Our university club builds its own underwater vehicles and enters them in pool competitions.
We need a new tethered, remotely operated vehicle with a gripper, a collecting basket and a tool for setting a line.

1. Quantity: one vehicle a year.
2. It works in chlorinated pool water down to 10 m. The electronics stay dry (IP68).
3. The poolside supply is 48 V DC, 30 A at most (1,440 W), with fuse and stop switch. The tether has three 6 mm lines: plus, return and Ethernet.
4. It stays within 850 mm long, 600 mm wide and 450 mm high, with its tools in any position. Mass in air is 20 kg at most.
5. The tether, or one hand hold alone, must bear the vehicle's whole weight in air.
6. It moves along and turns about all three axes. It pushes with at least 80 N ahead and sideways, and 100 N upward.
7. Without power it rises slowly: 0 to 0.5 kg light, and within 5 degrees of level.
8. It grips and carries objects from half-inch pipe (21.3 mm) to 50 mm across, up to 3 kg. The grip closes within 2.5 s and holds if power fails.
9. It carries up to 0.5 kg of loose objects, 10 mm and larger, and drops them on command under water.
10. It sets a line over a peg and pays out at least 10 m of 1 mm line as it backs away.
11. The pilot sees ahead, and sees the pool floor under the nose.
12. A 12 mm test finger must not reach a propeller.
13. The electronics can be reached at the poolside without taking the frame apart.
14. The maker is a small machining and printing shop with an outside foundry. No permanent moulds or press dies can be made for one vehicle, and students assemble it with hand tools.

# The design

**What the pool, the supply and the weight ask for**

Three loads size the structure. At 10 m the water presses with 1 bar on everything dry. The vehicle comes to 18.23 kg, so the tether and each handle must bear 18.23 x 9.81 = 179 N. The jaws carry 3 kg well ahead of the thrusters, which loads the vehicle in pitch. The supply's 1,440 W limits how many motors can run at full power.

**Two plates round a dry box**

A closed hull would carry trapped water along and give the tools nothing to bolt to. I use an open frame: a 4 mm aluminium deck of 610 x 457 and a 6 mm base, joined by six turned posts of 12 x 160. Both plates are laser cut, with slots for tools. Four 50 mm wheels hold the base 55 mm off the ground, so the tether's eye bolt, which reaches 37 mm down, stays clear.

The electronics could go in a round tube. But two 900 W converters shed about 70 W and want a flat, cooled seat. A tube also opens at its end, where the gripper or the tether is in the way. So the housing is a tub under an opening in the deck, with its rim 1 mm below the deck's top. The lid lifts straight off.

The tub is sand cast in A356, with 5 mm walls and 1.5 degrees of draft. Its floor is the largest flat, and bends at its edge to about 0.45 x 0.1 MPa x 196² / 5² = 69 MPa. The lid is milled from 6061; its top is also 5 mm thick and spans 204, which makes 75 MPa in the same way. The casting must be ordered in T6, which yields near 165 MPa; as cast it is about 85. The lid's T6 plate yields near 240. A 3 mm ring in a groove 2.3 deep is squeezed by 23 percent.

The shut housing displaces about 11.3 kg of water and should weigh about 7.7 kg with its contents, so with the 5 N of the foam on its lid it pushes up with roughly 40 N. Four printed cradles locate it, foam pads lie under its feet, and four acetal hooks with 5 mm pins hold it down.

**Eight thrusters on 1,440 watts**

Two vertical thrusters side by side would give 72 N at best and no control of pitch. Four, set 200 apart along and 340 across, control heave, pitch and roll. Four more at 45 degrees under the deck give surge, sway and yaw.

Each potted outer-rotor motor drives a 76 mm propeller directly. At its peak of 0.5 N m and 2,900 rpm that is 152 W at the shaft, and I expect about 36 N. At the rated 0.35 N m thrust falls in step, to about 25 N. The shaft runs wet in two polymer sleeves, so there is no seal to fail at depth. Ducts, propellers and guards are sintered in PA12; bearing seats are reamed afterwards.

Eight motors at 17 A want 136 A at 12 V. The supply bears about 105 A, so the computer reads both converters' currents and holds their sum to that. Six thrusters can run at full power, but not eight.

**A grip that holds with the power off**

A servo on the jaws would let go without power. A lead screw of 8 x 1.5 has a lead angle of 3.8 degrees, against a friction angle of 5.7 degrees at a coefficient of 0.1, so it does not run back.

A 34:1 gearmotor turns it at 300 rpm, which is 7.5 mm/s. The driver cuts out at 0.33 N m, which puts 380 to 510 N on the rod, depending on friction. A double-row bearing with a static rating of 1.4 kN takes that thrust. The rod is phosphor bronze and is its own nut on the stainless screw. At the jaws' pivot it keeps about 20 mm², so 510 N makes 25 MPa.

Two links turn the rod's 14 mm stroke into 29 degrees at each jaw, and give 90 to 120 N near the tips. At a friction of 0.2, two faces at 90 N hold 36 N; 3 kg weighs 29 N. On a 50 mm piece the links give about 80 N at the lower rod force, which still holds 32 N. Shut, the teeth leave 18 mm, so they bite on 21.3 mm pipe. Open, the tips stand 63 mm apart.

**Tipping out, and paying out line**

The basket is a printed frame with nets, hinged at the deck's front, and turns 120 degrees forward. With 0.5 kg at its far corner it asks 0.5 x 9.81 x 0.143 = 0.7 N m in air, plus a little for itself. The waterproof servo gives 2 N m at its peak. Its 25-tooth output drives the shaft directly, and two nylon blocks carry the hinge.

The line tool holds a noose round a prong's eye. The pilot sets it over a peg and backs off, and the reel pays out against a washer of squeezed open-cell foam. The foam floods, so depth does not change the drag. Rewinding is by hand at the poolside.

**Floating level**

The housing displaces about 11 litres. Five pieces of rigid foam under the deck add lift. Three of them lie right against it, and lift that high helps to keep the vehicle upright. A sixth piece, 200 x 140 x 20, is glued on the lid and comes off with it. Eight trim blocks set the balance: three of aluminium near the front, five of steel astern against the weight of the tools. A steel block weighs 0.14 kg in water, so swapping or removing one is a fine enough step.

**One lead in each hole**

Nineteen M10 entries pierce the housing, and none passes more than one lead, because a compression seal closes on one round jacket. Each wall is spot-faced square to its draft.

A 4 mm rope, spliced into the eye bolt and shorter than the lines, takes the tether's pull. A printed guide with bell mouths only steers the lines. Inside, a 30 A fuse follows the entry. Each converter feeds a fuse board for four speed controllers and one tool, 74 A at most.

The main bought parts are motors, speed controllers, converters, computer, cameras, servo, gearmotor, bearings, seals, penetrators, wheels and fasteners.

**From base plate to lid**

Posts, wheels, cradles, gripper and lower camera go on the base, then the open tub. The deck is built up with its thrusters, floats and line tool, and lowered over the tub; the basket follows. The leads enter next. The chassis plate and two trays go in from above, each plugged up before the next covers it. The shut housing is tried under vacuum, which loads its walls the way water does. For service, four pinned hooks and four M6 screws free the lid.

**Against the brief**

- One a year, no permanent moulds or dies: met.
- Hand tools: they do for screws and ties; the shop must make the press fits and clinch the standoffs first.
- 10 m and IP68: to be tested, first under vacuum. Chlorine stays open: the rotor bases and the line tool's sheave are bare aluminium on stainless steel, and must be anodised.
- 48 V, 30 A: to be tested. The cap makes 29 A with a full 48 V at the vehicle. The tether's voltage drop raises that, so the cap must be set on the real tether.
- Size: met, against 850 x 600 x 450. 734 long with the jaws open, 512 wide over the front wheels, about 390 high as the basket swings over.
- Mass: met, 18.23 of 20 kg.
- Whole weight on the tether: met; the rope bears 3 kN, and 179 N tips the eye bolt on its collar with 179 x 18.5 / 10 = 331 N. That is 16 MPa in its M6 thread, which yields near 200.
- Whole weight on one handle: met. Spread along a 90 mm bar 8 mm square, 179 N would make up to 33 MPa, as the vehicle hangs askew and loads the square bar across its corners. Sintered nylon breaks near 48 MPa, too close to 33 for 18 kg jerked up over someone's feet. So the bar is 12 mm square, which makes 33 x (8/12)³ = 10 MPa. A hook at mid-span would double that, and a crane can jerk harder than a hand, so the handles are not for a crane. The bar lies toward the lid, as the handle's screws go in close past its other side, and leaves 26 mm under it for fingers.
- Moving and turning on three axes: met by the thrusters' layout.
- 80 N ahead and sideways: to be tested. Four at 45 degrees give 102 N at best, but two of them run in reverse, which is weaker. At rated torque it is 71 N, so a lasting 80 N needs stronger motors.
- 100 N upward: to be tested. The best case is 144 N, but the outlets face up, so lift is also reverse thrust. Rated torque leaves 101 N even before that loss, too little to last.
- Light and level: light in the model, both to be tested. Without the foam on the lid the vehicle would be 0.25 kg heavy and sink. Those 0.56 litres weigh 0.06 kg and so lift 0.5 kg. At 18.23 kg against about 18.48 litres displaced it is 0.25 kg light, in the middle of the range. The cast walls alone can stray by about as much, so the vehicle must be weighed in water and trimmed with the blocks.
- Grip range, closing time and hold without power: met. The jaws span 18 to 63 mm, 14 mm at 7.5 mm/s take 1.9 of 2.5 s, and the screw's 3.8 degrees stay under 5.7 of friction.
- Carrying 3 kg: missed in part. The jaws hold it if the wet friction reaches 0.2, which is to be tested, but a load 363 mm ahead of the front vertical pair asks 2.8 times its weight from that pair. That is 83 N for 3 kg, against 72 N at best. Level hover with 2 kg of weight in water asks 55 N in reverse thrust, which is to be tested; beyond that it hangs nose down. For 3 kg the vertical pairs must stand 340 apart along instead of 200, about the same middle: 29.4 x 633 / 340 = 55 N, which hangs on the same test of reverse thrust. Either 55 N also exceeds the pair's 50 N at rated torque, so holding it takes the stronger motors. They then need brackets of their own, as they now share the handles' screws and the handles must keep their 90 mm bars. New places for the horizontal thrusters have to be worked out, and their 80 N tested there.
- Basket, 0.5 kg: met on torque, about 0.7 of 2 N m; meshes of 5.5 mm keep 10 mm pieces in. Whether every piece falls clear of the deck's front edge is to be tested.
- Line: met on length; 10 m fills about half the reel. Setting the noose is to be tested.
- Views ahead and down: two cameras, their fields to be tested.
- 12 mm finger: met; the guards' gaps stay under 11 mm.
- Access to the electronics: met; the tub stays in the frame.

The model that follows still has the close-set vertical thrusters, the weaker motors and the bare rotor bases and sheave. I won't release it until they are put right.

design.py (build123d, millimetres) builds the pieces and their assembly, and ends with product, the parts list, where each made piece names the folder of its shop programs. Its other words: bodies: what moves as one, the first standing still; joins: how the copies of a body hold; joints: a tree, each at 0 in the pose drawn; stops: copies that meet at the end of a range; loops: pins that close a linkage; couples: gears, screws, belts and cables; cables: drawn only; order: each copy with the way it comes from, and how far; show: about six seconds of the product at work; yearly: how many are made in a year; spec: the ratings, loads, sizes and flows of such a product; drives: what moves each axis; tools: tool points with their payload; balances: it walks, flies, swims or balances. Part 1 of 4:

FILE: design.py
"""Tethered student ROV: open frame, dry housing, eight thrusters, gripper, tipping basket and line tool."""

import math

from build123d import *


# ---------------------------------------------------------------- sizes
# Threads: pitch, clearance hole and countersink; heat-set inserts: their makers' hole, and length.
PITCH = {2.5: 0.45, 3: 0.5, 4: 0.7, 5: 0.8, 6: 1.0, 8: 1.5, 10: 1.5}
CLEAR = {3: 3.4, 4: 4.5, 5: 5.5, 6: 6.6}
SINK_D = {3: 6.72, 4: 8.96}  # ISO 10642
INSERT_D, INSERT_L = {3: 4, 5: 6.4, 6: 8}, {3: 5, 5: 7, 6: 10}
PILOT = 2.3  # for ST2.9 tapping screws
LEAD_IN = 0.4

# Frame
MID_X = -70  # housing, thrusters and posts are symmetric about this station
BASE_LOW, BASE_T = 55, 6
BASE_TOP = BASE_LOW + BASE_T
POST_D, POST_L, POST_THREAD, POST_DRILL = 12, 160, 14, 18
DECK_LOW, DECK_T = BASE_TOP + POST_L, 4
DECK_TOP = DECK_LOW + DECK_T
DECK_X, DECK_Y, DECK_REAR = 305, 228.5, -282
NOSE_X, NOSE_ANGLE = 176, 34.5
NOSE_Y = DECK_Y - (DECK_X - NOSE_X) * math.tan(math.radians(NOSE_ANGLE))
WINDOW_REAR, WINDOW_FRONT = 150, 255
SLOT_W, FRONT_SLOT_X, SIDE_SLOT_Y, SIDE_SLOT_L = 5.5, 278, 203.5, 88
NOSE_SLOT_X, NOSE_SLOT_Y, NOSE_SLOT_L = 218, 161.5, 104
POST_X, POST_Y, MID_POST_Y = 220, 207, 135
BLOCK_L, BLOCK_W, BLOCK_H, BLOCK_R, BLOCK_EDGE, BLOCK_SINK = 54, 38, 10, 4, 2, 1
FRONT_BLOCK_XY, REAR_BLOCK_XY = [(113, -197), (113, 197)], [(-256, 202), (-256, -202)]  # light ones in front, where the near one has a second under the deck; steel ones astern
TAIL_BLOCK_XY = [(-277, -30), (-277, 30), (-228, 143)]  # under the base: they balance the tools, and the last takes out a list
PAD_L, PAD_W, PAD_T, PAD_PITCH, PAD_ROW = 50, 48, 3, 35, 15
BASE_Y, BASE_NOSE_Y, WAIST_Y, BASE_REAR, TAIL_Y = 226, 135, 163, -257, 40
BASE_SLOT_X, BASE_NOSE_SCREW = 283, (263, 138)
BASE_WINDOWS = [(MID_X - 50, 86, 216), (MID_X + 50, 86, 216), (97, 66, 84)]  # place, length and width; they save weight, and let water reach the housing's floor

FLOAT_X, NOSE_FLOAT_W, NOSE_FLOAT_T, NUT_POCKET = 89, 256, 40, (12, 9)
FRONT_FLOAT, FRONT_FLOAT_Y = (51, 66, 110), 68  # mean length, width, height
SIDE_FLOAT, SIDE_FLOAT_Y, SIDE_MITRE, POST_WAY = (120, 38, 35), 132, 30, POST_D + 2
LID_FLOAT = (200, 140, 10, 20)  # length, width, corner and height

# Wheels
WHEEL_D, WHEEL_W, WHEEL_GAP = 50, 24, 2
WHEEL_HOLES = (24, 42)  # bracket screws, from the axle
REAR_WHEEL_X, REAR_WHEEL_Y = -232, 83
BRACKET_T, BRACKET_R, BRACKET_REACH = 3, 3, 24
AXLE_D, AXLE_L, AXLE_THREAD, AXLE_HOLE = 8, 20, 11, 6.2  # ISO 7379

# Housing
BOX_L, BOX_W, BOX_R, BOX_H, FLANGE_T = 316, 222, 10, 161, 12
CUSHION_D, CUSHION_T, CUSHION_SET = 24, 3, 2  # foam under the feet, free and squeezed; it keeps the lid up against the hooks
BOX_Z = BASE_TOP + CUSHION_SET
TUB_L, TUB_W, TUB_R, WALL, DRAFT = 308, 214, 45, 5, 1.5
FLOOR_PAD = (262, 148, 16, 1)  # length, width, corner and height of the milled seat for the chassis plate
FOOT_H, FOOT_D, FOOT_X, FOOT_Y = 5, 22, 112, 60
FOOT_THREAD, FOOT_DRILL = 6, 7.2
LID_H, LID_TOP, LID_SCREW_X, LID_SCREW_Y, LID_CBORE = 20, 5, 146, 99, (11, 7)
SEAL_CORD, SEAL_W, SEAL_DEPTH, SEAL_INSET = 3, 3.8, 2.3, 4.5
DOWEL_D, DOWEL_L, DOWEL_HOLE, DOWEL_XY = 4, 12, (4.2, 7.5), [(-136, -106), (136, 106)]
PORT_D, SPOT_D, SPOT_DEPTH = 10.2, 20, 1.6
CRADLE_H, CRADLE_T, CRADLE_PLAY, CRADLE_SCREW = 38, 6, 1.2, (-7, 68)
HOOK_T, HOOK_PIN, HOOK_EYE, LATCH_FLOOR, FORK_GAP, CHEEK_T = 10, (16, 13), 6.5, 5, 11, 4.5
FRONT_HOOK_Y, REAR_HOOK_Y = (-72, 88), (-68, 70)
FRONT_LATCH_SCREWS, REAR_LATCH_SCREWS = [(34, -17), (34, -32)], [(26, 36), (40, 20)]
RELIEF_X, RELIEF_Z, RELIEF_BOLT, RELIEF_CAP, TETHER_D, TETHER_BITE, TETHER_PITCH = -284, 85, 36, 16, 6, 5.7, 24
RELIEF_GRIP, BELL_L, BELL_R, EYE_XY = 14, 14, 3 * TETHER_D, (-267, 0)
PORTS = {
    "vent": ("near", -43, 108), "pressure": ("far", -43, 108), "servo": ("near", 16, 104), "pulse": ("near", 16, 127), "pulse return": ("near", 16, 150),
    "gripper": ("front", -24, 140), "forward camera": ("front", 6, 162), "down camera": ("front", 24, 140),
    "plus": ("rear", TETHER_PITCH, 100), "data": ("rear", 0, 100), "minus": ("rear", -TETHER_PITCH, 100),
    **{f"{kind} {side}": (side, along, high) for side in ("near", "far") for kind, along, high in
       (("front lift", 24, 172), ("rear lift", -24, 172), ("front drive", 34, 88), ("rear drive", -48, 132))},
}

# Electronics, about the housing's middle
FLOOR_Z = BOX_Z + FOOT_H + WALL + FLOOR_PAD[3]
CHASSIS_L, CHASSIS_W, CHASSIS_T = 250, 136, 5
CHASSIS_TOP = FLOOR_Z + CHASSIS_T
PILLAR_L, TRAY_L, TRAY_W, TRAY_T, STANDOFF_L, CLINCH_D, PCB_T = 50, 244, 136, 2, 8, 4.2, 1.6
POWER_Z = CHASSIS_TOP + PILLAR_L
LOGIC_Z = POWER_Z + TRAY_T + PILLAR_L
CONVERTER_X, FEED_FUSE_X, MAIN_FUSE_X, LOGIC_FUSE_X, BUCK_X = (-68, 16), (-26, 58), -110, 82, 110
CONVERTER_HOLE, MODULE_HOLE, EAR_T = 56, 36, 3.5
CONVERTER_STUD, BUCK_STUD, FUSE_STUD = (15, 38), (8, 22), 15
FUSE_BOARD_L, FUSE_BOARD_W, FUSE_BOARD_X, FUSE_BOARD_HOLE = 116, 48, 61, (54, 20)
FUSE_PLUGS, FUSE_PLUG_Y, FUSE_INLETS, FUSE_TOOL_PLUG = (-32, 6), 17, {1: 51, -1: 37}, -49
CONTROL_L, CONTROL_W, CONTROL_HOLE, HEADER_PITCH, HEADER_Y = 120, 60, (56, 26), 22, 24
HOST_PLUG, SENSOR_PLUGS, METER_PLUGS = (52, 0), {"imu": (-52, 0), "pressure": (-36, 8), "leak": (-36, -8)}, [(15, 0), (22, 0)]
COMPUTER_X, COMPUTER_HOLE, IMU_X = 92, (24.5, 29), -88
ESC_X, ESC_Y, ESC_H, ESC_L, ESC_SOCKET = (-48, -24, 24, 48), 46, 9, 32, 11

# Thruster: z runs with the flow from the duct's inlet, the pad faces +x
DUCT_R, DUCT_L, THROAT_R, OUTLET_R, TIP_Z = 48.5, 42, 38.7, 43.5, 67
DUCT_PAD, PAD_SQUARE, PAD_Z = 50, 19, 25.5
HUB_R, HUB_FRONT, HUB_REAR, NOSE_TIP = 20, -15, 4, -46
ARM_R, ARM_SEAT, ARM_SCREW_Z, ARM_SCREW_R = 44.5, 11.5, 5.5, 48.3
WEB_Z, TUBE_END, NOSE_SCREW_R, STATOR_BORE = -5, 20, 13.5, 11
LEAD_D, LEAD_R, LEAD_ROOT, LEAD_WAY = 6, 11.5, 1, 7  # the motor's lead: diameter, where it leaves the potting, and the width of its slot
LEAD_Z = LEAD_ROOT - 3 * LEAD_D
VENT_D, VENT_R, VENT_ANGLES = 4, 8, (60, 120, 240, 300)  # air leaves the rotor and water reaches its bearing and the stator
SHAFT_D, SHAFT_L, SHAFT_HEAD, ROTOR_Z, ROTOR_T, ROTOR_D, ROTOR_BORE = 5, 39, (8, 1.5), 21.2, 4.8, 35, 32.6
ROTOR_SPIGOT = ROTOR_BORE - 0.06
ROTOR_STEP, PROP_SCREW_R, COLLAR_Z, BUSH_D, BUSH_SEAT = 1.8, 9, -12.2, 7, 4.5
PROP_R, PROP_END, BLADE_Z = 38, 28.5, 20.5
BLADE = [(18, 19, 36, 2.4), (28, 28, 25, 2.0), (38.5, 25, 19, 1.6)]  # radius, chord, pitch angle, thickness
TAB_W, TAB_T, TAB_L, BARB, NOTCH, PRY_L = 8, 1.2, 12, 0.7, (1, 2.3), 6
GUARD_RINGS, GUARD_RING_T, GUARD_RING_H = [(26.5, -12.8), (35.5, -6)], 2, 3.6  # the inlet guard's rings: inner radius and front face
LIFT_X, LIFT_Y, LIFT_Z, LIFT_HOLE = 100, 170, 177, 92
DRIVE_X, DRIVE_Y, DRIVE_Z, DRIVE_SQUARE = 187, 155, 138, 13.5
HANDLE_W, HANDLE_H, HANDLE_BASE, HANDLE_END, HANDLE_LEG, HANDLE_BAR, HANDLE_SCREW = 34, 45, 7, 5, 12, 12, 29
LIFT_FLANGE, LIFT_RIB = (18, 5), (12, 10)  # of the brackets under the handles

# Gripper: z runs forward from the back of the cap, the jaws open along x
GRIP_X, GRIP_Z, GRIP_ROLL, GRIP_D, GRIP_L = 120, 88, 23, 36, 303
CAP_FLANGE, CAP_L, CAP_GROOVES, CAP_SCREW = 6, 24, (15, 19.4), 10.5
TUBE_L, TUBE_BORE, SEAT_D, SEAT_L, PLUG_D = 192, 26, 27, 21, 26.9
MOUTH_D, MOUTH_L, STEP_D, STEP_L = 28.2, 6.7, 28.1, 6.5  # lets the rings pass the screws' holes uncut
GROOVE_D, GROOVE_W = 24.2, 2.4  # for AS568-021 rings
HEAD_Z, SLEEVE_D, HEAD_PLUG, HEAD_FLANGE, HEAD_NOSE, HEAD_L = 102, 25.6, 76, 96, 105, 117
HEAD_GROOVES, HEAD_SCREW, CHAMBER_D, ROD_BORE = (78.2, 82.6), 91.5, 16, 9.6
SPIGOT_D, SPIGOT_L, MOUNT_SCREW, MOUNT_SCREW_R, MOUNT_ANGLES = 21, 10, 5, 12.6, (60, 120, 240, 300)
BEARING_BORE, BEARING_D, BEARING_W, SHOULDER_D = 10, 19, 7, 12.5  # 3800 double-row angular contact bearing
XRING_W, XRING_D = 4.6, 15.4  # for a size 204 X-ring
XRING_Z = HEAD_NOSE - XRING_W
RETAINER_W, RETAINER_L, RETAINER_T, RETAINER_HOLE, RETAINER_SCREW = 16, 32, 2, 10, 12.5
MOTOR_Z, MOTOR_L, MOTOR_SCREW, MOTOR_PLATE = 90, 52, 8.5, 3.5
SCREW_Z, SCREW_L, SCREW_D, SCREW_HUB_D, SCREW_HUB_L, SCREW_SET, SHOULDER_Z = 95, 54, 8, 11, 17, 3.5, 7
ROD_Z, ROD_D, ROD_L, ROD_BOSS_D, ROD_BOSS_L, ROD_GUIDE = 125, 9.5, 115, 14, 38, 34.5
ROD_THREAD, ROD_DRILL = 28, 30.5  # the screw stays in full thread when the shut jaws flex
TONGUE_L, TONGUE_T, STROKE, OVERRUN = 14, 5, 14, 1.5
NECK_D, NECK_L, NECK_CONE = 8.6, 20, 3  # the rod's nose passes its seal untouched, and the cone opens the lips
TUBE_TAP, GUIDE_TAP, GUIDE_W, MOTOR_SHAFT, CAP_BORE, CAP_THREAD = (5, 6.3), (7, 9), 5.7, (4, 9), 5, 10
JAW_Z, JAW_T, JAW_TIP_T, JAW_WEB, PIVOT_D, PIVOT_L, PIVOT_HOLE = 235, 15.6, 9, 5, 4, 16, 4.1
JAW_TEETH, TOOTH_W, TOOTH_H = [(10.5, 21), (10.5, 27), (10.5, 33), (10, 39), (8.7, 45), (7, 51)], 4, 1.5
LINK_X, LINK_Z, LINK_L, LINK_W, LINK_T, LINK_SLOT, EAR_X = 12, 213.5, 18, 9, 4, 4.4, 23.5
LINK_ANGLE = math.degrees(math.asin((EAR_X - LINK_X) / LINK_L))
EAR_Z = LINK_Z + LINK_L * math.cos(math.radians(LINK_ANGLE))
CLAMP_X, CLAMP_W, CLAMP_FOOT, CLAMP_EAR = (163, 273), 20, 40, (7, 27)

# Basket, in x and z
HINGE_X, HINGE_Z, HINGE_D = 263, 243, 8
PEAK, ELBOW, KEEL, KNOT, LIP = (139, 315), (126, 257), (155, 235.5), (187, 286), (251, 252)
BASKET_Y, STRUT, LIP_BAR, LUG_Y, LUG_W, LUG_R = 86, 6, 8, 41, 12, 8
NET_T, MESH_PITCH, MESH_HOLE = 0.5, 7, 5.5
TIE_Y, DARK_TIE_Y, BAR_TIE_Y, DARK_BAR_TIE_Y, DECK_TIE_Y = (-26, 26), (-62, 0, 62), (-47, 47), (-78, 0, 78), -56
PILLOW_Y, PILLOW_W, PILLOW_FOOT = 25, 18, 7
SERVO_Y, SERVO_EAR, SERVO_HOLES = -96, -101, [(x, z) for x in (-34, 14) for z in (-5, 5)]
SERVO_FRAME_T, SERVO_LEAD_Y, GROMMET, SERVO_SLOT, SERVO_NUT = 14, -122, (4, 6, 4.4), 4.8, (5.7, 4)
BASKET_SHAFT_L, BASKET_HUB_D, BASKET_HUB_L, BASKET_PIN_L, LUG_BORE, PILLOW_BORE = 80, 12, 12, 24, 8.05, 8.15
SPLINE, SPLINE_TEETH, SPLINE_PLAY, SPLINE_DEPTH, SPLINE_DRILL = (5.9, 5.4), 25, 0.05, 6, 8  # a standard servo's 25-tooth output
EDGE_SCREW, MOUNT_FIX, CLEAT = (311, -106), (270, -108), (213, -119)

# Line tool
TOOL_SCREWS, TOOL_ARM_Y = [(FRONT_SLOT_X, 41.5), (FRONT_SLOT_X, 69)], (35.5, 47.5)
SHEAVE_X, SHEAVE_Z, SHEAVE_Y, SHEAVE_D, SHEAVE_W = 318, 208, 76, 22, 15.6
REEL_X, REEL_Y, REEL_Z, REEL_D = 284, 90, 156, 60
DRAG_D, DRAG_FREE, DRAG_GAP = 13, 6, 4  # a washer of open-cell foam, squeezed under the axle's head, brakes the reel at any depth
DRAG_T = DRAG_GAP + 0.5  # it is drawn squeezed, a little into the reel that it presses on
PRONG_SCREWS, PRONG_T, PRONG_EYE, PRONG_SLOT = [(311, 199), (327, 199)], 8, (340, 369, 51), (347, 363, 36, 45)
UPPER_JAW_X, UPPER_JAW_Y, UPPER_JAW_T, LOWER_JAW_X, LOWER_JAW_T, INSERT_WAY, TOOL_WASHER_T = 245, (62, 104), 9, 286, 6, 7.6, 2
CASE_X, CASE_Y, CASE_Z, LINE_EYE, CASE_LUGS = 335, (64, 106), (188, 223), (337, 198), [(321, 70)]

# Cameras
CAMERA_AT, CAMERA_PITCH = (228, 82, 79), 20
CAMERA_L, CAMERA_W, CAMERA_H, CAMERA_R, CAMERA_TAPER, CAMERA_SCREW, WINDOW_T, WASHER_T = 94, 66, 44, 6, 4, (42, 28), 10, 0.8
CAMERA_ROOM, CAMERA_GROOVE, CAMERA_WALL, FLUTE_D, FLUTE_X, FLUTE_Z = (75, 47, 12.5, 35), (2.7, 1.5), 6, 10, -8, 10
LENS_X, LENS_SCREW, LENS_PILOT, LENS_BOARD_T = -8, 13, (1.7, 5.5), 5
CAMERA_SEAL, CAMERA_FIX, STAND_T, STAND_SCREW = (82, 54, 16), (38, 21), 6, (283, 118)
FORWARD_X, FORWARD_D, FORWARD_L, FORWARD_SCREW, HOLDER_POST = 133, 28, 50, (139, 22), 13

UP = (Align.CENTER, Align.CENTER, Align.MIN)
DOWN = (Align.CENTER, Align.CENTER, Align.MAX)
X, Y, Z = Vector(1, 0, 0), Vector(0, 1, 0), Vector(0, 0, 1)
SIDES = (-1, 1)
SLOPE = math.tan(math.radians(DRAFT))


# ---------------------------------------------------------------- sketches and features
def four(x, y):
    return [(a * x, b * y) for a in SIDES for b in SIDES]


def polar(r, angle, z=0.0):
    return Vector(r * math.cos(math.radians(angle)), r * math.sin(math.radians(angle)), z)


def outline(points, plane=Plane.XY):
    """A closed outline; a third number rounds that corner."""
    with BuildSketch(plane) as sketch:
        Polygon(*[p[:2] for p in points], align=None)
        for p in (p for p in points if len(p) > 2):
            fillet(sketch.vertices().sort_by_distance((p[0], p[1], 0))[0], p[2])
    return sketch.sketch


def both_sides(half):
    return half + [(p[0], -p[1], *p[2:]) for p in reversed(half)]


def rounded(length, width, r, z=0.0):
    with BuildSketch(Plane.XY.offset(z)) as sketch:
        RectangleRounded(length, width, r)
    return sketch.sketch


def turned(points, mode=Mode.ADD):
    """Revolves a section of (radius, z) about z."""
    revolve(outline(points, Plane.XZ), Axis.Z, mode=mode)


def slab(points, y0, y1, mode=Mode.ADD):
    """Extrudes a side view of (x, z) from y0 to y1."""
    extrude(outline(points, Plane.XZ.offset(-y0)), y1 - y0, dir=Y, mode=mode)


def plate(points, z0, z1, mode=Mode.ADD):
    extrude(outline(points, Plane.XY.offset(z0)), z1 - z0, dir=Z, mode=mode)


def block(x0, x1, y0, y1, z0, z1, mode=Mode.ADD):
    with Locations((min(x0, x1), min(y0, y1), min(z0, z1))):
        Box(abs(x1 - x0), abs(y1 - y0), abs(z1 - z0), align=Align.MIN, mode=mode)


def on(point, way=Z):
    """The place of a piece whose z axis points that way."""
    return Location(Plane(Vector(point), z_dir=Vector(way)))


def boss(point, way, d, length):
    with Locations(on(point, way)):
        Cylinder(d / 2, length, align=UP)


def bore(point, way, d, depth, tip=False):
    """A hole from a point along a way; tip leaves a 118 degree drill's point."""
    with Locations(on(point, way)):
        Cylinder(d / 2, depth, align=UP, mode=Mode.SUBTRACT)
        if tip:
            with Locations((0, 0, depth)):
                Cone(d / 2, 0, 0.3 * d, align=UP, mode=Mode.SUBTRACT)


def tapped(point, way, d, thread, drill):
    bore(point, way, d - PITCH[d], drill, tip=True)
    bore(point, way, d, thread)


def countersink(point, way, d, above=0.0):
    with Locations(on(point, way)):
        Cone(d / 2, 0, d / 2, align=UP, mode=Mode.SUBTRACT)
        if above:
            Cylinder(d / 2, above, align=DOWN, mode=Mode.SUBTRACT)


def seat(point, way, d, depth):
    """A bore with a lead-in."""
    bore(point, way, d, depth)
    with Locations(on(point, way)):
        Cone(d / 2 + LEAD_IN, d / 2, LEAD_IN, align=UP, mode=Mode.SUBTRACT)


def insert_hole(point, way, d, depth=None):
    bore(point, way, INSERT_D[d], depth or INSERT_L[d] + 1.5)


def socket(z, flats, depth):
    with BuildSketch(Plane.XY.offset(z)) as key:
        RegularPolygon(flats / 2, 6, major_radius=False)
    extrude(key.sketch, -depth, mode=Mode.SUBTRACT)


def hexagon(flats, z0, z1):
    with BuildSketch(Plane.XY.offset(z0)) as nut:
        RegularPolygon(flats / 2, 6, major_radius=False)
    extrude(nut.sketch, z1 - z0)


def along_nose(side, run, across=0.0):
    """A point of the deck, measured along and across the nose slot from its middle."""
    p = polar(run, -NOSE_ANGLE) + polar(across, -NOSE_ANGLE - 90)
    return NOSE_SLOT_X + p.X, side * (NOSE_SLOT_Y + p.Y)


# ---------------------------------------------------------------- hole patterns
POST_XY = [(MID_X + x, y) for x, y in four(POST_X, POST_Y)] + [(MID_X, s * MID_POST_Y) for s in SIDES]
HANDLE_XY = [(MID_X + x, y) for x, y in four(HANDLE_SCREW, LIFT_Y)]
DRIVE_XY = [(MID_X + x, y) for x, y in four(DRIVE_X, DRIVE_Y)]
DRIVE_SCREW_XY = [(x + a, y + b) for x, y in DRIVE_XY for a, b in four(DRIVE_SQUARE / 2, DRIVE_SQUARE / 2)]
LATCHES = [Pos(MID_X + BOX_L / 2, y, DECK_TOP) for y in FRONT_HOOK_Y] + [Pos(MID_X - BOX_L / 2, y, DECK_TOP) * Rot(0, 0, 180) for y in REAR_HOOK_Y]
LATCH_XY = [tuple((place * Pos(*p)).position)[:2] for place, screws in zip(LATCHES, [FRONT_LATCH_SCREWS] * 2 + [REAR_LATCH_SCREWS] * 2) for p in screws]
FORWARD_XY = [(FORWARD_SCREW[0], s * FORWARD_SCREW[1]) for s in SIDES]
CRADLES = [Pos(MID_X + x, y, BASE_TOP) * Rot(0, 0, turn) for (x, y), turn in zip(four(TUB_L / 2 - TUB_R, TUB_W / 2 - TUB_R), (180, 90, 270, 0))]
CRADLE_XY = [tuple((place * Pos(*p)).position)[:2] for place in CRADLES for p in (CRADLE_SCREW, CRADLE_SCREW[::-1])]
CLAMP_XY = [(x, s * CLAMP_FOOT) for x in CLAMP_X for s in SIDES]
RELIEF_XY = [(RELIEF_X, s * RELIEF_BOLT) for s in SIDES]
WHEEL_MID = WHEEL_GAP + WHEEL_W / 2
WHEELS = [Pos(x, y, WHEEL_D / 2) * Rot(0, 0, turn) * Pos(-WHEEL_MID, 0, 0) for x, y, turn in (
    (MID_X + POST_X, -POST_Y - WHEEL_HOLES[0], 0), (MID_X + POST_X, POST_Y + WHEEL_HOLES[0], 180), (REAR_WHEEL_X, -REAR_WHEEL_Y, 0), (REAR_WHEEL_X, REAR_WHEEL_Y, 180))]
WHEEL_XY = [tuple((place * Pos(WHEEL_MID, y)).position)[:2] for k, place in enumerate(WHEELS) for y in WHEEL_HOLES[k < 2:]]
STAND_XY = [BASE_NOSE_SCREW, STAND_SCREW]
BASE_TAPPED = CRADLE_XY + CLAMP_XY + RELIEF_XY + WHEEL_XY + STAND_XY
MODULE_XY = [(x, s * CONVERTER_HOLE) for x in CONVERTER_X for s in SIDES] + [(x, s * MODULE_HOLE) for x in (BUCK_X, MAIN_FUSE_X, LOGIC_FUSE_X, *FEED_FUSE_X) for s in SIDES]
FUSE_BOARD_XY = [(s * FUSE_BOARD_X + x, y) for s in SIDES for x, y in four(*FUSE_BOARD_HOLE)]
COMPUTER_XY = [(COMPUTER_X + x, y - 10) for x, y in four(*COMPUTER_HOLE)]


def port(name):
    """A cable entry in the housing's coordinates: on its spot face, z pointing out of the wall."""
    wall, along, high = PORTS[name]
    out = {"near": -Y, "far": Y, "front": X, "rear": -X}[wall]
    z = high - BOX_Z
    reach = (TUB_W if out.Y else TUB_L) / 2 - (BOX_H - FLANGE_T - z) * SLOPE
    normal = (out - Z * SLOPE).normalized()
    return on(out * reach + (X if out.Y else Y) * along + Z * z - normal * SPOT_DEPTH, normal)


# ---------------------------------------------------------------- frame
def make_deck():
    with BuildPart() as part:
        plate(both_sides([(DECK_X, NOSE_Y, 12), (NOSE_X, DECK_Y, 25), (-DECK_X, DECK_Y, 20), (-DECK_X, 200, 15), (DECK_REAR, 160, 30)]), 0, DECK_T)
        plate(both_sides([(WINDOW_FRONT, 102, 10), (178, 155, 10), (WINDOW_REAR, 155, 4)]), 0, DECK_T, Mode.SUBTRACT)
        with BuildSketch():
            with Locations((MID_X, 0)):
                RectangleRounded(BOX_L + 2, BOX_W + 2, BOX_R + 1)
                with Locations(*four(LIFT_X, LIFT_Y)):
                    Circle(LIFT_HOLE / 2)
                with Locations(*four(LIFT_X - DUCT_PAD, LIFT_Y)):
                    RectangleRounded(2 * HANDLE_LEG + 1, HANDLE_W + 3, 2)  # notches for the lift brackets' legs
                with Locations(*[(0, s * SIDE_SLOT_Y) for s in SIDES]):
                    SlotCenterToCenter(SIDE_SLOT_L, SLOT_W)
            for s in SIDES:
                with Locations(along_nose(s, 0)):
                    SlotCenterToCenter(NOSE_SLOT_L, SLOT_W, rotation=-s * NOSE_ANGLE)
            with Locations((FRONT_SLOT_X, 0)):
                SlotCenterToCenter(180, SLOT_W, rotation=90)
            with Locations(*POST_XY, *HANDLE_XY, *LATCH_XY, *FORWARD_XY, MOUNT_FIX):
                Circle(CLEAR[5] / 2)
            with Locations(*FRONT_BLOCK_XY, *REAR_BLOCK_XY):
                Circle(CLEAR[4] / 2)
        extrude(amount=DECK_T, mode=Mode.SUBTRACT)
        with Locations(*[(x, y, DECK_T) for x, y in DRIVE_SCREW_XY]):
            CounterSinkHole(CLEAR[3] / 2, SINK_D[3] / 2, DECK_T, 90)
    return part.part


def make_base_plate():
    with BuildPart() as part:
        plate(both_sides([(DECK_X, BASE_NOSE_Y, 15), (NOSE_X, BASE_Y, 15), (130, BASE_Y, 15), (75, WAIST_Y, 30), (-195, WAIST_Y, 30), (-255, BASE_Y, 12), (-DECK_X, BASE_Y, 18),
                          (-DECK_X, 198, 8), (BASE_REAR, 150, 20), (BASE_REAR, TAIL_Y + 10, 10), (-DECK_X, TAIL_Y + 10, 8)]), 0, BASE_T)
        plate(both_sides([(258, 130, 22), (150, 130, 15), (150, 75, 10), (178, 60, 10)]), 0, BASE_T, Mode.SUBTRACT)
        with BuildSketch():
            for x, length, width in BASE_WINDOWS:
                with Locations((x, 0)):
                    RectangleRounded(length, width, 20)
            for s in SIDES:
                with Locations((222, s * 166)):
                    SlotCenterToCenter(76, 6, rotation=-s * NOSE_ANGLE)
                with Locations((BASE_SLOT_X, s * 80)):
                    SlotCenterToCenter(44, 6, rotation=90)
            with Locations(*POST_XY, (BASE_NOSE_SCREW[0], -BASE_NOSE_SCREW[1])):
                Circle(CLEAR[5] / 2)
            with Locations(EYE_XY):
                Circle(CLEAR[6] / 2)
            with Locations(*BASE_TAPPED):
                Circle(2.5)
            with Locations(*TAIL_BLOCK_XY):
                Circle(2)
        extrude(amount=BASE_T, mode=Mode.SUBTRACT)
    return part.part


def make_post():
    with BuildPart() as part:
        Cylinder(POST_D / 2, POST_L, align=UP)
        chamfer(part.edges().filter_by(GeomType.CIRCLE), 0.5)
        for z, way in ((0, Z), (POST_L, -Z)):
            tapped((0, 0, z), way, 5, POST_THREAD, POST_DRILL)
    return part.part


def make_handle():
    """A grip on the deck; its screws also hold the vertical thrusters' brackets. +y is inboard."""
    end, half = LIFT_X - DUCT_PAD, HANDLE_W / 2
    inner, under, bar = end - HANDLE_END, HANDLE_H - HANDLE_BAR, (5, 5 + HANDLE_BAR)  # the screws go in close past the bar's outboard side
    with BuildPart() as part:
        for s in SIDES:
            side = Plane.YZ.offset(s * end)
            extrude(outline([(-half, 0), (half, 0), (half, HANDLE_BASE), (bar[1], HANDLE_H), (bar[0], HANDLE_H), (-half, HANDLE_BASE)], side), HANDLE_END, dir=-s * X)
            extrude(outline([(-2, 10, 1), (10, 10, 1), (8, 21, 1)], side), HANDLE_END, dir=-s * X, mode=Mode.SUBTRACT)
        block(-inner, inner, -half, half, 0, HANDLE_BASE)
        slab([(-inner, HANDLE_H), (inner, HANDLE_H), (inner, under - 2), (inner - 2, under), (2 - inner, under), (-inner, under - 2)], *bar)
        with BuildSketch(Plane.XY.offset(HANDLE_BASE)):
            with GridLocations(HANDLE_SCREW, 0, 3, 1):
                RectangleRounded(24, 24, 4)
        extrude(amount=-3, mode=Mode.SUBTRACT)
        for s in SIDES:
            bore((s * HANDLE_SCREW, 0, 0), Z, CLEAR[5], HANDLE_BASE)
    return part.part


def make_lift_bracket():
    """Is screwed to a vertical thruster on the bench; its leg stands in the deck's notch, and its flange takes a handle's screw. The origin is the handle's."""
    end, half, low = LIFT_X - DUCT_PAD, HANDLE_W / 2, LIFT_Z + 10 - DECK_TOP
    back, (reach, thick), (rib_w, rib_h) = end - HANDLE_LEG, LIFT_FLANGE, LIFT_RIB
    with BuildPart() as part:
        extrude(outline([(-half, low, 4), (half, low, 4), (half, -1), (half - 0.7, -0.3), (0.7 - half, -0.3), (-half, -1)], Plane.YZ.offset(end)), HANDLE_LEG, dir=-X)
        plate([(back, -half), (back, half), (back - reach, half, 4), (back - reach, -half, 4)], -DECK_T - thick, -DECK_T)
        block(back - reach, back, -rib_w / 2, rib_w / 2, -DECK_T - rib_h, -DECK_T)
        bore((HANDLE_SCREW, 0, -DECK_T), -Z, CLEAR[5], rib_h)
        for y, z in four(PAD_SQUARE / 2, PAD_SQUARE / 2):
            bore((end, y, LIFT_Z + PAD_Z + z - DECK_TOP), -X, CLEAR[3], HANDLE_LEG)
    return part.part


def make_trim_block():
    with BuildPart() as part:
        extrude(rounded(BLOCK_L, BLOCK_W, BLOCK_R), BLOCK_H)
        fillet(part.edges().group_by(Axis.Z)[-1], BLOCK_EDGE)
        with Locations((0, 0, BLOCK_H)):
            CounterSinkHole(CLEAR[4] / 2, SINK_D[4] / 2 + BLOCK_SINK, BLOCK_H, 90)
    return part.part


def make_mounting_pad():
    with BuildPart() as part:
        with BuildSketch():
            RectangleRounded(PAD_L, PAD_W, 1.5)
            with Locations(*[(s * PAD_PITCH / 2, y) for s in SIDES for y in (0, PAD_ROW)], (0, PAD_ROW)):
                Circle(CLEAR[4] / 2, mode=Mode.SUBTRACT)
        extrude(amount=PAD_T)
    return part.part


NOSE_POCKETS = [(x, y) for x, y in LATCH_XY if x > 0]
FLOAT_HOLE = HOLDER_POST + 0.5


def make_nose_float():
    """Lies under the deck, behind its window and the forward camera's lens, and hangs on the camera holder's posts"""
    with BuildPart() as part:
        block(FLOAT_X, WINDOW_REAR, -NOSE_FLOAT_W / 2, NOSE_FLOAT_W / 2, -NOSE_FLOAT_T, 0)
        for x, y in NOSE_POCKETS:
            bore((x, y, 0), -Z, *NUT_POCKET, tip=True)
        for x, y in FORWARD_XY:
            bore((x, y, 0), -Z, FLOAT_HOLE, NOSE_FLOAT_T)
    return part.part


def make_front_float():
    """A wedge under the nose float; a thruster's jet runs along its slanted face"""
    length, width, height = FRONT_FLOAT
    with BuildPart() as part:
        plate([(0, -width / 2), (length + width / 2, -width / 2), (length - width / 2, width / 2), (0, width / 2)], -height / 2, height / 2)
    return part.part


def make_side_float():
    """Lies under the deck round a middle post, its ends mitred to clear two vertical thrusters; y points outboard"""
    length, width, height = SIDE_FLOAT
    slant = width / 2 * math.tan(math.radians(SIDE_MITRE))
    inboard, outboard = length / 2 + slant, length / 2 - slant
    with BuildPart() as part:
        plate([(-inboard, -width / 2), (inboard, -width / 2), (outboard, width / 2), (-outboard, width / 2)], -height, 0)
        bore((0, MID_POST_Y - SIDE_FLOAT_Y, 0), -Z, POST_WAY, height)
    return part.part


def make_lid_float():
    """Is glued on the lid, clear of its screws and hooks"""
    *face, height = LID_FLOAT
    with BuildPart() as part:
        extrude(rounded(*face), height)
    return part.part


WHEEL_RISE = BASE_LOW - WHEEL_D / 2
WHEEL_FLANGE_Y = (12, WHEEL_HOLES[1] + 8)


def wheel_ear(top):
    """The bracket's side view in (y, z) round the axle, up to that height."""
    y0, y1 = WHEEL_FLANGE_Y
    return [(-9, -9, 8), (9, -9, 8), (y1, WHEEL_RISE - 10, 2), (y1, top), (y0, top), (y0, WHEEL_RISE - 9), (-9, 6, 8)]


def make_wheel_bracket():
    """An angle under the base, with the axle at its origin and along x"""
    t, r, (y0, y1) = BRACKET_T, BRACKET_R, WHEEL_FLANGE_Y
    bend = WHEEL_RISE - t - r
    with BuildPart() as part:
        extrude(outline(wheel_ear(bend), Plane.YZ), t, dir=-X)
        slab([(-t, bend - 0.1), (0, bend - 0.1), (0, WHEEL_RISE - t, r), (BRACKET_REACH, WHEEL_RISE - t), (BRACKET_REACH, WHEEL_RISE), (-t, WHEEL_RISE, r + t)], y0, y1)
        bore((0, 0, 0), -X, AXLE_HOLE, t)
        for y in WHEEL_HOLES:
            bore((WHEEL_MID, y, WHEEL_RISE), -Z, CLEAR[5], t)
    return part.part


def make_tether_clamp(height):
    """Half of the lines' guide, its split face at z = 0. Its grooves hold the jackets lightly and open astern in bell mouths; the rope takes the pull"""
    front, r = RELIEF_GRIP / 2, TETHER_BITE / 2
    rear, flare = -front - BELL_L, BELL_R - math.sqrt(BELL_R ** 2 - BELL_L ** 2)
    with BuildPart() as part:
        plate(both_sides([(front, RELIEF_BOLT + 8, 4), (rear, RELIEF_BOLT + 8, 4)]), -height, 0)
        for y in (-TETHER_PITCH, 0, TETHER_PITCH):
            with BuildSketch(Plane.XY.move(Pos(0, y))) as groove:
                with BuildLine():
                    Polyline((rear, r + flare), (rear, 0), (front, 0), (front, r + 1), (front - 2, r), (-front, r))
                    TangentArc((-front, r), (rear, r + flare), tangent=(-1, 0))
                make_face()
            revolve(groove.sketch, Axis((0, y, 0), X), mode=Mode.SUBTRACT)
        for s in SIDES:
            bore((0, s * RELIEF_BOLT, 0), -Z, CLEAR[5], height)
    return part.part


def make_tether_saddle():
    return make_tether_clamp(RELIEF_Z - BASE_TOP)


def make_tether_cap():
    return make_tether_clamp(RELIEF_CAP)


# ---------------------------------------------------------------- housing
def housing_outside(stock=0.0):
    """The tub before it is hollowed, with that much stock on rim and flange, and twice that on the feet, by which it is gripped."""
    under = BOX_H - FLANGE_T
    with BuildPart() as part:
        extrude(rounded(TUB_L, TUB_W, TUB_R, under), under - FOOT_H, dir=-Z, taper=DRAFT)
        fillet(part.edges().group_by(Axis.Z)[0], WALL + 4)
        extrude(rounded(BOX_L + 2 * stock, BOX_W + 2 * stock, BOX_R + stock, BOX_H + stock), FLANGE_T + stock, dir=-Z, taper=DRAFT * bool(stock))
        fillet(part.faces().filter_by(Plane.XY).sort_by_distance((BOX_L / 2 - 10, BOX_W / 2 - 10, under))[0].inner_wires()[0].edges(), 3)
        with Locations(*[(x, y, FOOT_H) for x, y in four(FOOT_X, FOOT_Y)]):
            Cone(FOOT_D / 2 - SLOPE * (FOOT_H + 2 * stock), FOOT_D / 2, FOOT_H + 2 * stock, align=DOWN)
        fillet([e for e in part.edges().filter_by(GeomType.CIRCLE) if abs(e.radius - FOOT_D / 2) < 0.01], 3)
    return part.part


def housing_room(stock=0.0):
    """What the core leaves hollow, with that much stock on the rim and half that on the floor's pad."""
    grow, (*pad, high) = (FLANGE_T + stock) * SLOPE - WALL, FLOOR_PAD
    with BuildPart() as part:
        extrude(rounded(TUB_L + 2 * grow, TUB_W + 2 * grow, TUB_R + grow, BOX_H + stock), BOX_H + stock - FOOT_H - WALL, dir=-Z, taper=DRAFT)
        fillet(part.edges().group_by(Axis.Z)[0], 4)
        extrude(rounded(*pad, FOOT_H + WALL), high + stock / 2, taper=75, mode=Mode.SUBTRACT)
    return part.part


LID_SEAL = (BOX_L - 2 * SEAL_INSET, BOX_W - 2 * SEAL_INSET, TUB_R - 1)
LID_POCKET = (TUB_L - 2 * WALL, TUB_W - 2 * WALL, TUB_R - WALL)


def seal_groove(length, width, r, wide, deep, z=0.0):
    with BuildSketch(Plane.XY.offset(z)) as groove:
        RectangleRounded(length + wide, width + wide, r + wide / 2)
        RectangleRounded(length - wide, width - wide, r - wide / 2, mode=Mode.SUBTRACT)
    extrude(groove.sketch, deep, mode=Mode.SUBTRACT)


def make_housing():
    """The ring lies in its rim, and two dowels lead the lid down on to it."""
    with BuildPart() as part:
        add(housing_outside())
        add(housing_room(), mode=Mode.SUBTRACT)
        seal_groove(*LID_SEAL, SEAL_W, -SEAL_DEPTH, BOX_H)
        for x, y in four(LID_SCREW_X, LID_SCREW_Y):
            bore((x, y, BOX_H), -Z, 6, FLANGE_T)
        for x, y in DOWEL_XY:
            bore((x, y, BOX_H), -Z, DOWEL_D, FLANGE_T)
        for x, y in four(FOOT_X, FOOT_Y):
            bore((x, y, FLOOR_Z - BOX_Z), -Z, 4 - PITCH[4], FOOT_DRILL)
            bore((x, y, FLOOR_Z - BOX_Z), -Z, 4, FOOT_THREAD)
        with Locations(*map(port, PORTS)):
            Cylinder(SPOT_D / 2, 2 * SPOT_DEPTH, align=UP, mode=Mode.SUBTRACT)
            Cylinder(PORT_D / 2, WALL + 1, align=DOWN, mode=Mode.SUBTRACT)  # M10 penetrators
    return part.part


def make_lid():
    with BuildPart() as part:
        extrude(rounded(BOX_L, BOX_W, BOX_R), LID_H)
        chamfer(part.edges().group_by(Axis.Z)[-1], 1)
        extrude(rounded(*LID_POCKET), LID_H - LID_TOP, mode=Mode.SUBTRACT)
        with Locations(*[(x, y, LID_H) for x, y in four(LID_SCREW_X, LID_SCREW_Y)]):
            CounterBoreHole(CLEAR[6] / 2, LID_CBORE[0] / 2, LID_CBORE[1], LID_H)
        for x, y in DOWEL_XY:
            bore((x, y, 0), Z, *DOWEL_HOLE, tip=True)
            countersink((x, y, 0), Z, DOWEL_HOLE[0] + 2 * LEAD_IN)
    return part.part


def make_cradle():
    """Hugs one corner of the tub; its origin is the centre of that corner."""
    inner = TUB_R - (CUSHION_SET + BOX_H - FLANGE_T - CRADLE_H) * SLOPE + CRADLE_PLAY
    (a, b), foot = CRADLE_SCREW, 5
    with BuildPart() as part:
        plate([(a - 10, 0), (a - 10, b + 9, 6), (a + 12, b + 9, 6), (38, 38, 20), (b + 9, a + 12, 6), (b + 9, a - 10, 6), (0, a - 10)], 0, foot)
        plate([(a - 10, 0), (a - 10, inner + CRADLE_T), (inner + CRADLE_T, inner + CRADLE_T, inner + CRADLE_T), (inner + CRADLE_T, a - 10), (0, a - 10)], foot, CRADLE_H)
        plate([(-30, -30), (-30, inner), (inner, inner, inner), (inner, -30)], 0, CRADLE_H, Mode.SUBTRACT)
        ramp = [(a - 10, foot), (12, CRADLE_H), (a - 10, CRADLE_H)]
        slab(ramp, 20, inner + CRADLE_T, Mode.SUBTRACT)
        extrude(outline(ramp, Plane.YZ.offset(20)), inner + CRADLE_T - 20, dir=X, mode=Mode.SUBTRACT)
        for x, y in ((a, b), (b, a)):
            bore((x, y, 0), Z, CLEAR[5], foot)
    return part.part


def make_latch_bracket(foot, screws):
    """A fork on the deck that holds a hook; x points away from the lid's edge."""
    with BuildPart() as part:
        plate(foot, 0, LATCH_FLOOR)
        for y in (-FORK_GAP / 2 - CHEEK_T, FORK_GAP / 2):
            slab([(2, LATCH_FLOOR), (2, 21, 2), (28, 21, 3), (46, LATCH_FLOOR)], y, y + CHEEK_T)
        bore((HOOK_PIN[0], -15, HOOK_PIN[1]), Y, 5.2, 30)
        for x, y in screws:
            bore((x, y, 0), Z, CLEAR[5], LATCH_FLOOR)
    return part.part


def make_front_latch_bracket():
    return make_latch_bracket([(2, 12), (2, -38), (14, -50, 3), (62, -54, 2), (62, -22, 2), (50, 12, 2)], FRONT_LATCH_SCREWS)


def make_rear_latch_bracket():
    return make_latch_bracket([(2, -12), (2, 42), (24, 68, 3), (42, 66, 3), (52, 30, 3), (52, -12, 3)], REAR_LATCH_SCREWS)


def make_latch_hook():
    """Holds the housing down in its cradles against its lift, and comes out to free the lid."""
    reach = BOX_Z + BOX_H + LID_H - DECK_TOP
    with BuildPart() as part:
        plate([(-12, reach), (1, reach, 0.8), (1, LATCH_FLOOR), (36, LATCH_FLOOR), (36, 10, 2), (21, 22, 6), (8, 27, 6), (-12, 25, 1)], 0, HOOK_T)
        bore((HOOK_PIN[0], HOOK_PIN[1] + 0.6, 0), Z, HOOK_EYE, HOOK_T)  # passes the pin's balls, and bears on the pin from below
    return part.part


def make_chassis_plate():
    """Bedded in heat paste, it leads the converters' 70 W through the floor into the water"""
    with BuildPart() as part:
        with BuildSketch():
            RectangleRounded(CHASSIS_L, CHASSIS_W, 10)
            with Locations(*four(FOOT_X, FOOT_Y)):
                Circle(CLEAR[4] / 2, mode=Mode.SUBTRACT)
            with Locations(*MODULE_XY):
                Circle(2, mode=Mode.SUBTRACT)
        extrude(amount=CHASSIS_T)
    return part.part


def make_tray(standoffs, slots):
    with BuildPart() as part:
        with BuildSketch():
            RectangleRounded(TRAY_L, TRAY_W, 8)
            with Locations(*four(FOOT_X, FOOT_Y)):
                Circle(CLEAR[4] / 2, mode=Mode.SUBTRACT)
            with Locations(*standoffs):
                Circle(CLINCH_D / 2, mode=Mode.SUBTRACT)  # self-clinching standoffs
            for x, y, length, width in slots:
                with Locations((x, y)):
                    SlotOverall(length, width, mode=Mode.SUBTRACT)
        extrude(amount=TRAY_T)
    return part.part


def make_power_tray():
    return make_tray(FUSE_BOARD_XY, [])


def make_logic_tray():
    return make_tray(four(*CONTROL_HOLE) + COMPUTER_XY, [(0, s * ESC_Y, 116, 12) for s in SIDES])


def make_board(length, width, holes):
    with BuildPart() as part:
        with BuildSketch():
            RectangleRounded(length, width, 3)
            with Locations(*four(*holes)):
                Circle(1.6, mode=Mode.SUBTRACT)
        extrude(amount=PCB_T)
    return part.part


def make_fuse_board():
    return make_board(FUSE_BOARD_L, FUSE_BOARD_W, FUSE_BOARD_HOLE)


def make_control_board():
    return make_board(CONTROL_L, CONTROL_W, CONTROL_HOLE)


# ---------------------------------------------------------------- thruster
def ogive(r, z0, z1, bulge):
    """A pointed cone's section, from its base at z0 to its tip at z1."""
    with BuildSketch(Plane.XZ) as section:
        with BuildLine():
            ThreePointArc((r, z0), (bulge, (z0 + z1) / 2), (0.8, z1))
            Polyline((0.8, z1), (0, z1), (0, z0), (r, z0))
        make_face()
    return section.sketch


def make_duct():
    """Nozzle with tail cone, vanes and mounting pad; printed, as eight a year pay for no mould"""
    with BuildPart() as part:
        turned([(44.5, 0, 2), (DUCT_R, 0, 2.5), (DUCT_R, 13, 6), (46, 18, 6), (OUTLET_R, 27, 10), (OUTLET_R, DUCT_L), (40.5, DUCT_L), (THROAT_R, 32, 30), (THROAT_R, 7, 12)])
        extrude(outline([(-7, 1.5, 4), (7, 1.5, 4), (14, 12, 4), (14, 40, 4), (-14, 40, 4), (-14, 12, 4)], Plane.YZ.offset(DUCT_PAD)), 8, dir=-X)
        turned([(0, 0), (44.5, 0), (THROAT_R + 0.1, 7.2), (0, 7.2)], Mode.SUBTRACT)
        revolve(ogive(19, 36, TIP_Z, 13.8), Axis.Z)
        boss((0, 0, PROP_END + 1), Z, 38, 36 - PROP_END - 1)
        with PolarLocations(0, 4, 45):
            with Locations((29.5, 0, 37)):
                Box(24, 2.5, 7)
        bore((0, 0, PROP_END), Z, 32, 4)  # room for the propeller's screws; air from the rotor spills out under its rim
        for angle in range(0, 360, 90):
            out = polar(1, angle)
            with Locations(Rot(0, 0, angle)):
                block(36, ARM_R + 0.1, -4.2, 4.2, -1, ARM_SEAT, Mode.SUBTRACT)
            bore(polar(ARM_R - 1, angle, ARM_SCREW_Z), out, 3.1, 8)
            countersink(polar(ARM_SCREW_R, angle, ARM_SCREW_Z), -out, 5.5, 3)
            with Locations(Rot(0, 0, angle + 45)):  # channel and notches for the guards' catches, long enough to get a blade under them
                block(DUCT_R - 1.6, 50, -TAB_W / 2 - 0.3, TAB_W / 2 + 0.3, -1, TAB_L + PRY_L, Mode.SUBTRACT)
                block(DUCT_R - 1.6 - NOTCH[0], 50, -TAB_W / 2 - 0.3, TAB_W / 2 + 0.3, TAB_L - NOTCH[1], TAB_L + PRY_L, Mode.SUBTRACT)
                block(OUTLET_R - NOTCH[0], 50, -TAB_W / 2 - 0.3, TAB_W / 2 + 0.3, DUCT_L - TAB_L - 0.5, DUCT_L - TAB_L + NOTCH[1], Mode.SUBTRACT)
        for y, z in four(PAD_SQUARE / 2, PAD_SQUARE / 2):
            insert_hole((DUCT_PAD, y, PAD_Z + z), -X, 3)  # M3 on a 19 mm square
    return part.part


def make_stator_base():
    with BuildPart() as part:
        turned([(3, WEB_Z), (17, WEB_Z), (17, HUB_FRONT), (HUB_R, HUB_FRONT), (HUB_R, HUB_REAR), (17, HUB_REAR), (17, -1), (6.5, -1, 1), (6.5, 6), (5.35, 6), (5.35, TUBE_END - 0.4), (5, TUBE_END), (3, TUBE_END)])
        for angle in range(0, 360, 90):
            side = Plane.XZ.rotated((0, 0, angle))
            extrude(outline([(18, -14), (HUB_R, -14), (39, 2), (39, ARM_SEAT - 1), (HUB_R, 3), (18, 3)], side), 1.8, both=True)
            extrude(outline([(37.5, 2.5), (39, 1.5), (ARM_R, 1.5), (ARM_R, ARM_SEAT), (THROAT_R, ARM_SEAT), (37.5, 9)], side), 4, both=True)
            boss(polar(ARM_R, angle, ARM_SCREW_Z), -polar(1, angle), 6.5, 11.5)
            bore(polar(ARM_R, angle, ARM_SCREW_Z), -polar(1, angle), PILOT, 10)
        for angle in (135, 315):
            boss(polar(NOSE_SCREW_R, angle, HUB_FRONT), Z, 8.5, WEB_Z - HUB_FRONT)
            with Locations(Rot(0, 0, angle)):
                block(NOSE_SCREW_R, 18, -4.25, 4.25, HUB_FRONT, WEB_Z)
            insert_hole(polar(NOSE_SCREW_R, angle, HUB_FRONT), Z, 3, 8)
        for angle in range(0, 360, 60):  # ribs that crush as the stator goes on, and centre it
            extrude(outline([(5, 5), (STATOR_BORE / 2 + 0.04, 5), (STATOR_BORE / 2 + 0.04, TUBE_END - 3), (5, TUBE_END - 0.5)], Plane.XZ.rotated((0, 0, angle))), 0.4, both=True)
        seat((0, 0, WEB_Z), Z, BUSH_D, BUSH_SEAT)
        seat((0, 0, TUBE_END), -Z, BUSH_D, BUSH_SEAT)
        # the lead sweeps through the web and out by a slot that is open toward the nose
        way = [(LEAD_R - LEAD_WAY / 2, 0), (17, 0), (17, WEB_Z), (HUB_R + 1, WEB_Z - 4), (HUB_R + 1, HUB_FRONT), (LEAD_R - LEAD_WAY / 2, HUB_FRONT)]
        extrude(outline(way, Plane.XZ.rotated((0, 0, 45))), LEAD_WAY / 2, both=True, mode=Mode.SUBTRACT)
        bore(polar(15, 225, COLLAR_Z + 3), polar(1, 225), 3.5, 6)  # the key's way to the collar's screw
    return part.part


def make_nose_cone():
    with BuildPart() as part:
        revolve(ogive(HUB_R, HUB_FRONT - 3, NOSE_TIP, 15.8), Axis.Z)
        boss((0, 0, HUB_FRONT), -Z, 2 * HUB_R, 3)
        turned([(0, HUB_FRONT), (8.5, HUB_FRONT), (8.5, -34, 6), (0, -41)], Mode.SUBTRACT)
        for angle in (135, 315):
            bore(polar(NOSE_SCREW_R, angle, HUB_FRONT), -Z, CLEAR[3], 5)
            bore(polar(NOSE_SCREW_R, angle, HUB_FRONT - 5), -Z, 6.2, 25)
        notch = [(14, HUB_FRONT), (HUB_R + 1, HUB_FRONT), (HUB_R + 1, HUB_FRONT - 4.5)]  # for the motor's lead
        extrude(outline(notch, Plane.XZ.rotated((0, 0, 45))), LEAD_WAY / 2, both=True, mode=Mode.SUBTRACT)
    return part.part

def make_propeller(hand):
    with BuildPart() as blade:
        for r, chord, pitch, thick in BLADE:
            with BuildSketch(Plane.YZ.offset(r)):
                with Locations((0, BLADE_Z)):
                    SlotOverall(chord, thick, rotation=hand * pitch)
        loft()
        Cylinder(PROP_R, 2 * PROP_END + 20, mode=Mode.INTERSECT)
    with BuildPart() as part:
        boss((0, 0, HUB_REAR + 1), Z, 2 * HUB_R, PROP_END - HUB_REAR - 1)
        with PolarLocations(0, 3):
            add(blade.part)
        turned([(0, HUB_REAR + 1), (ROTOR_D / 2 + 0.7, HUB_REAR + 1), (ROTOR_D / 2 + 0.2, HUB_REAR + 1.5), (ROTOR_D / 2 + 0.2, ROTOR_Z + ROTOR_T), (0, ROTOR_Z + ROTOR_T)], Mode.SUBTRACT)
        bore((0, 0, PROP_END), -Z, SHAFT_HEAD[0] + 0.6, 3)
        for s in SIDES:
            bore((s * PROP_SCREW_R, 0, PROP_END), -Z, CLEAR[3], 3)
        for angle in VENT_ANGLES:
            bore(polar(VENT_R, angle, PROP_END), -Z, VENT_D, 3)
    return part.part


def make_right_propeller():
    return make_propeller(1)


def make_left_propeller():
    return make_propeller(-1)


def make_rotor_base():
    with BuildPart() as part:
        spigot = ROTOR_SPIGOT / 2
        turned([(SHAFT_D / 2, 0), (spigot - 0.3, 0), (spigot, 0.3), (spigot, ROTOR_STEP), (ROTOR_D / 2, ROTOR_STEP), (ROTOR_D / 2, ROTOR_T - 0.3), (ROTOR_D / 2 - 0.3, ROTOR_T), (SHAFT_D / 2, ROTOR_T)])
        seat((0, 0, ROTOR_T), -Z, SHAFT_D, ROTOR_T)
        for s in SIDES:
            bore((s * PROP_SCREW_R, 0, 0), Z, 3, ROTOR_T)
        for angle in VENT_ANGLES:
            bore(polar(VENT_R, angle), Z, VENT_D, ROTOR_T)
    return part.part


SHAFT_RUN, SHAFT_PRESS = SHAFT_D - 0.05, SHAFT_D + 0.03


def make_rotor_shaft():
    """Its head holds the rotor in reverse thrust, so the press fit only centres it"""
    run, press, step, head, end = SHAFT_RUN / 2, SHAFT_PRESS / 2, SHAFT_L - ROTOR_T, SHAFT_HEAD[0] / 2, SHAFT_L + SHAFT_HEAD[1]
    with BuildPart() as part:
        turned([(0, 0), (run - 0.4, 0), (run, 0.4), (run, step), (press, step + 0.2), (press, SHAFT_L), (head, SHAFT_L), (head, end), (0, end)])
    return part.part


def make_outlet_guard():
    """Rim, a stiff ring and four spokes that leave gaps under 11 mm; it snaps on the duct."""
    top, foot, r = DUCT_L + 5.5, DUCT_L - TAB_L, OUTLET_R + 0.2
    with BuildPart() as part:
        turned([(40, DUCT_L), (r + TAB_T + 0.3, DUCT_L), (r + TAB_T + 0.3, top, 2), (40, top, 2)])
        turned([(27, top - 5), (30.5, top - 5), (30.5, top, 0.8), (27, top, 0.8)])
        for angle in range(45, 360, 90):
            side = Plane.XZ.rotated((0, 0, angle))
            extrude(outline([(18.6, top - 5), (41, top - 5), (41, top - 0.5), (17.5, top - 0.5)], side), 1.5, both=True)
            extrude(outline([(r, DUCT_L), (r, foot + 2), (r - 0.2 - BARB, foot + 2), (r + 0.2, foot), (r + TAB_T, foot), (r + TAB_T, DUCT_L)], side), TAB_W / 2, both=True)
    return part.part


def make_inlet_guard():
    """Rim, two rings and eight spokes that leave gaps under 8 mm; it snaps on the duct."""
    r, ((r0, z0), (r1, z1)), t, h = DUCT_R - 1.4, GUARD_RINGS, GUARD_RING_T, GUARD_RING_H
    front = [(HUB_R + 1, z0 + 0.3), (r0 + t + 0.5, z0 + 0.3), (r1 + t + 0.5, z1 + 0.3), (45.5, -2.3)]
    spoke = front + [(45.5, -0.2), (43, -0.2), (r1 - 0.5, z1 + h - 0.3), (r0 - 0.5, z0 + h - 0.3), (HUB_R + 1, z0 + h - 0.3)]
    with BuildPart() as part:
        turned([(44, 0), (r + TAB_T + 0.2, 0), (r + TAB_T + 0.2, -2.5, 1.5), (44, -2.5, 1)])
        for ring, z in GUARD_RINGS:
            turned([(ring, z + h), (ring + t, z + h), (ring + t, z, 0.8), (ring, z, 0.8)])
        for k in range(8):
            extrude(outline(spoke, Plane.XZ.rotated((0, 0, 22.5 + 45 * k))), 1.25, both=True)
        for angle in range(45, 360, 90):
            catch = [(r, -1), (r, TAB_L - 2), (r - 0.2 - BARB, TAB_L - 2), (r + 0.2, TAB_L), (r + TAB_T, TAB_L), (r + TAB_T, -1)]
            extrude(outline(catch, Plane.XZ.rotated((0, 0, angle))), TAB_W / 2, both=True)
    return part.part


HANGER_H = DECK_LOW - DRIVE_Z - DUCT_PAD


def make_thruster_bracket():
    """Hangs a horizontal thruster under the deck"""
    with BuildPart() as part:
        extrude(rounded(30, 30, 5), HANGER_H)
        with Locations(*[(x, y, HANGER_H) for x, y in four(PAD_SQUARE / 2, PAD_SQUARE / 2)]):
            CounterBoreHole(CLEAR[3] / 2, 3.3, HANGER_H - HANDLE_LEG, HANGER_H)  # the same screws as in the lift brackets
        for angle in range(0, 360, 90):
            insert_hole(polar(DRIVE_SQUARE / math.sqrt(2), angle, HANGER_H), -Z, 3, 8)
    return part.part


# ---------------------------------------------------------------- gripper
TUBE_SCREWS = (CAP_SCREW - CAP_FLANGE, HEAD_Z + HEAD_SCREW - CAP_FLANGE)


def make_gripper_tube():
    land, mouth, out = SEAT_D / 2, MOUTH_D / 2, GRIP_D / 2
    end = [(out, 0), (mouth + LEAD_IN, 0), (mouth, LEAD_IN), (mouth, MOUTH_L), (land, MOUTH_L + 1.5), (land, SEAT_L), (TUBE_BORE / 2, SEAT_L + 1)]
    with BuildPart() as part:
        turned(end[::-1] + [(r, TUBE_L - z) for r, z in end])
        for z in TUBE_SCREWS:
            for s in SIDES:
                bore((s * out, 0, z), -s * X, CLEAR[3], 6)
                countersink((s * out, 0, z), -s * X, SINK_D[3])
    return part.part


def ring_grooves(places):
    for z in places:
        turned([(GROOVE_D / 2, z), (PLUG_D, z), (PLUG_D, z + GROOVE_W), (GROOVE_D / 2, z + GROOVE_W)], Mode.SUBTRACT)


def make_gripper_cap():
    plug, step, out = PLUG_D / 2, STEP_D / 2, GRIP_D / 2
    with BuildPart() as part:
        turned([(CAP_BORE / 2, 0), (out - 1, 0), (out, 1), (out, CAP_FLANGE), (step, CAP_FLANGE), (step, CAP_FLANGE + STEP_L), (plug, CAP_FLANGE + STEP_L + 0.6), (plug, CAP_L - 0.6),
                (plug - 0.6, CAP_L), (CAP_BORE / 2, CAP_L)])
        ring_grooves(CAP_GROOVES)
        bore((0, 0, 0), Z, 6, CAP_THREAD)  # M6 penetrator
        for s in SIDES:
            tapped((s * step, 0, CAP_SCREW), -s * X, 3, *TUBE_TAP)
    return part.part
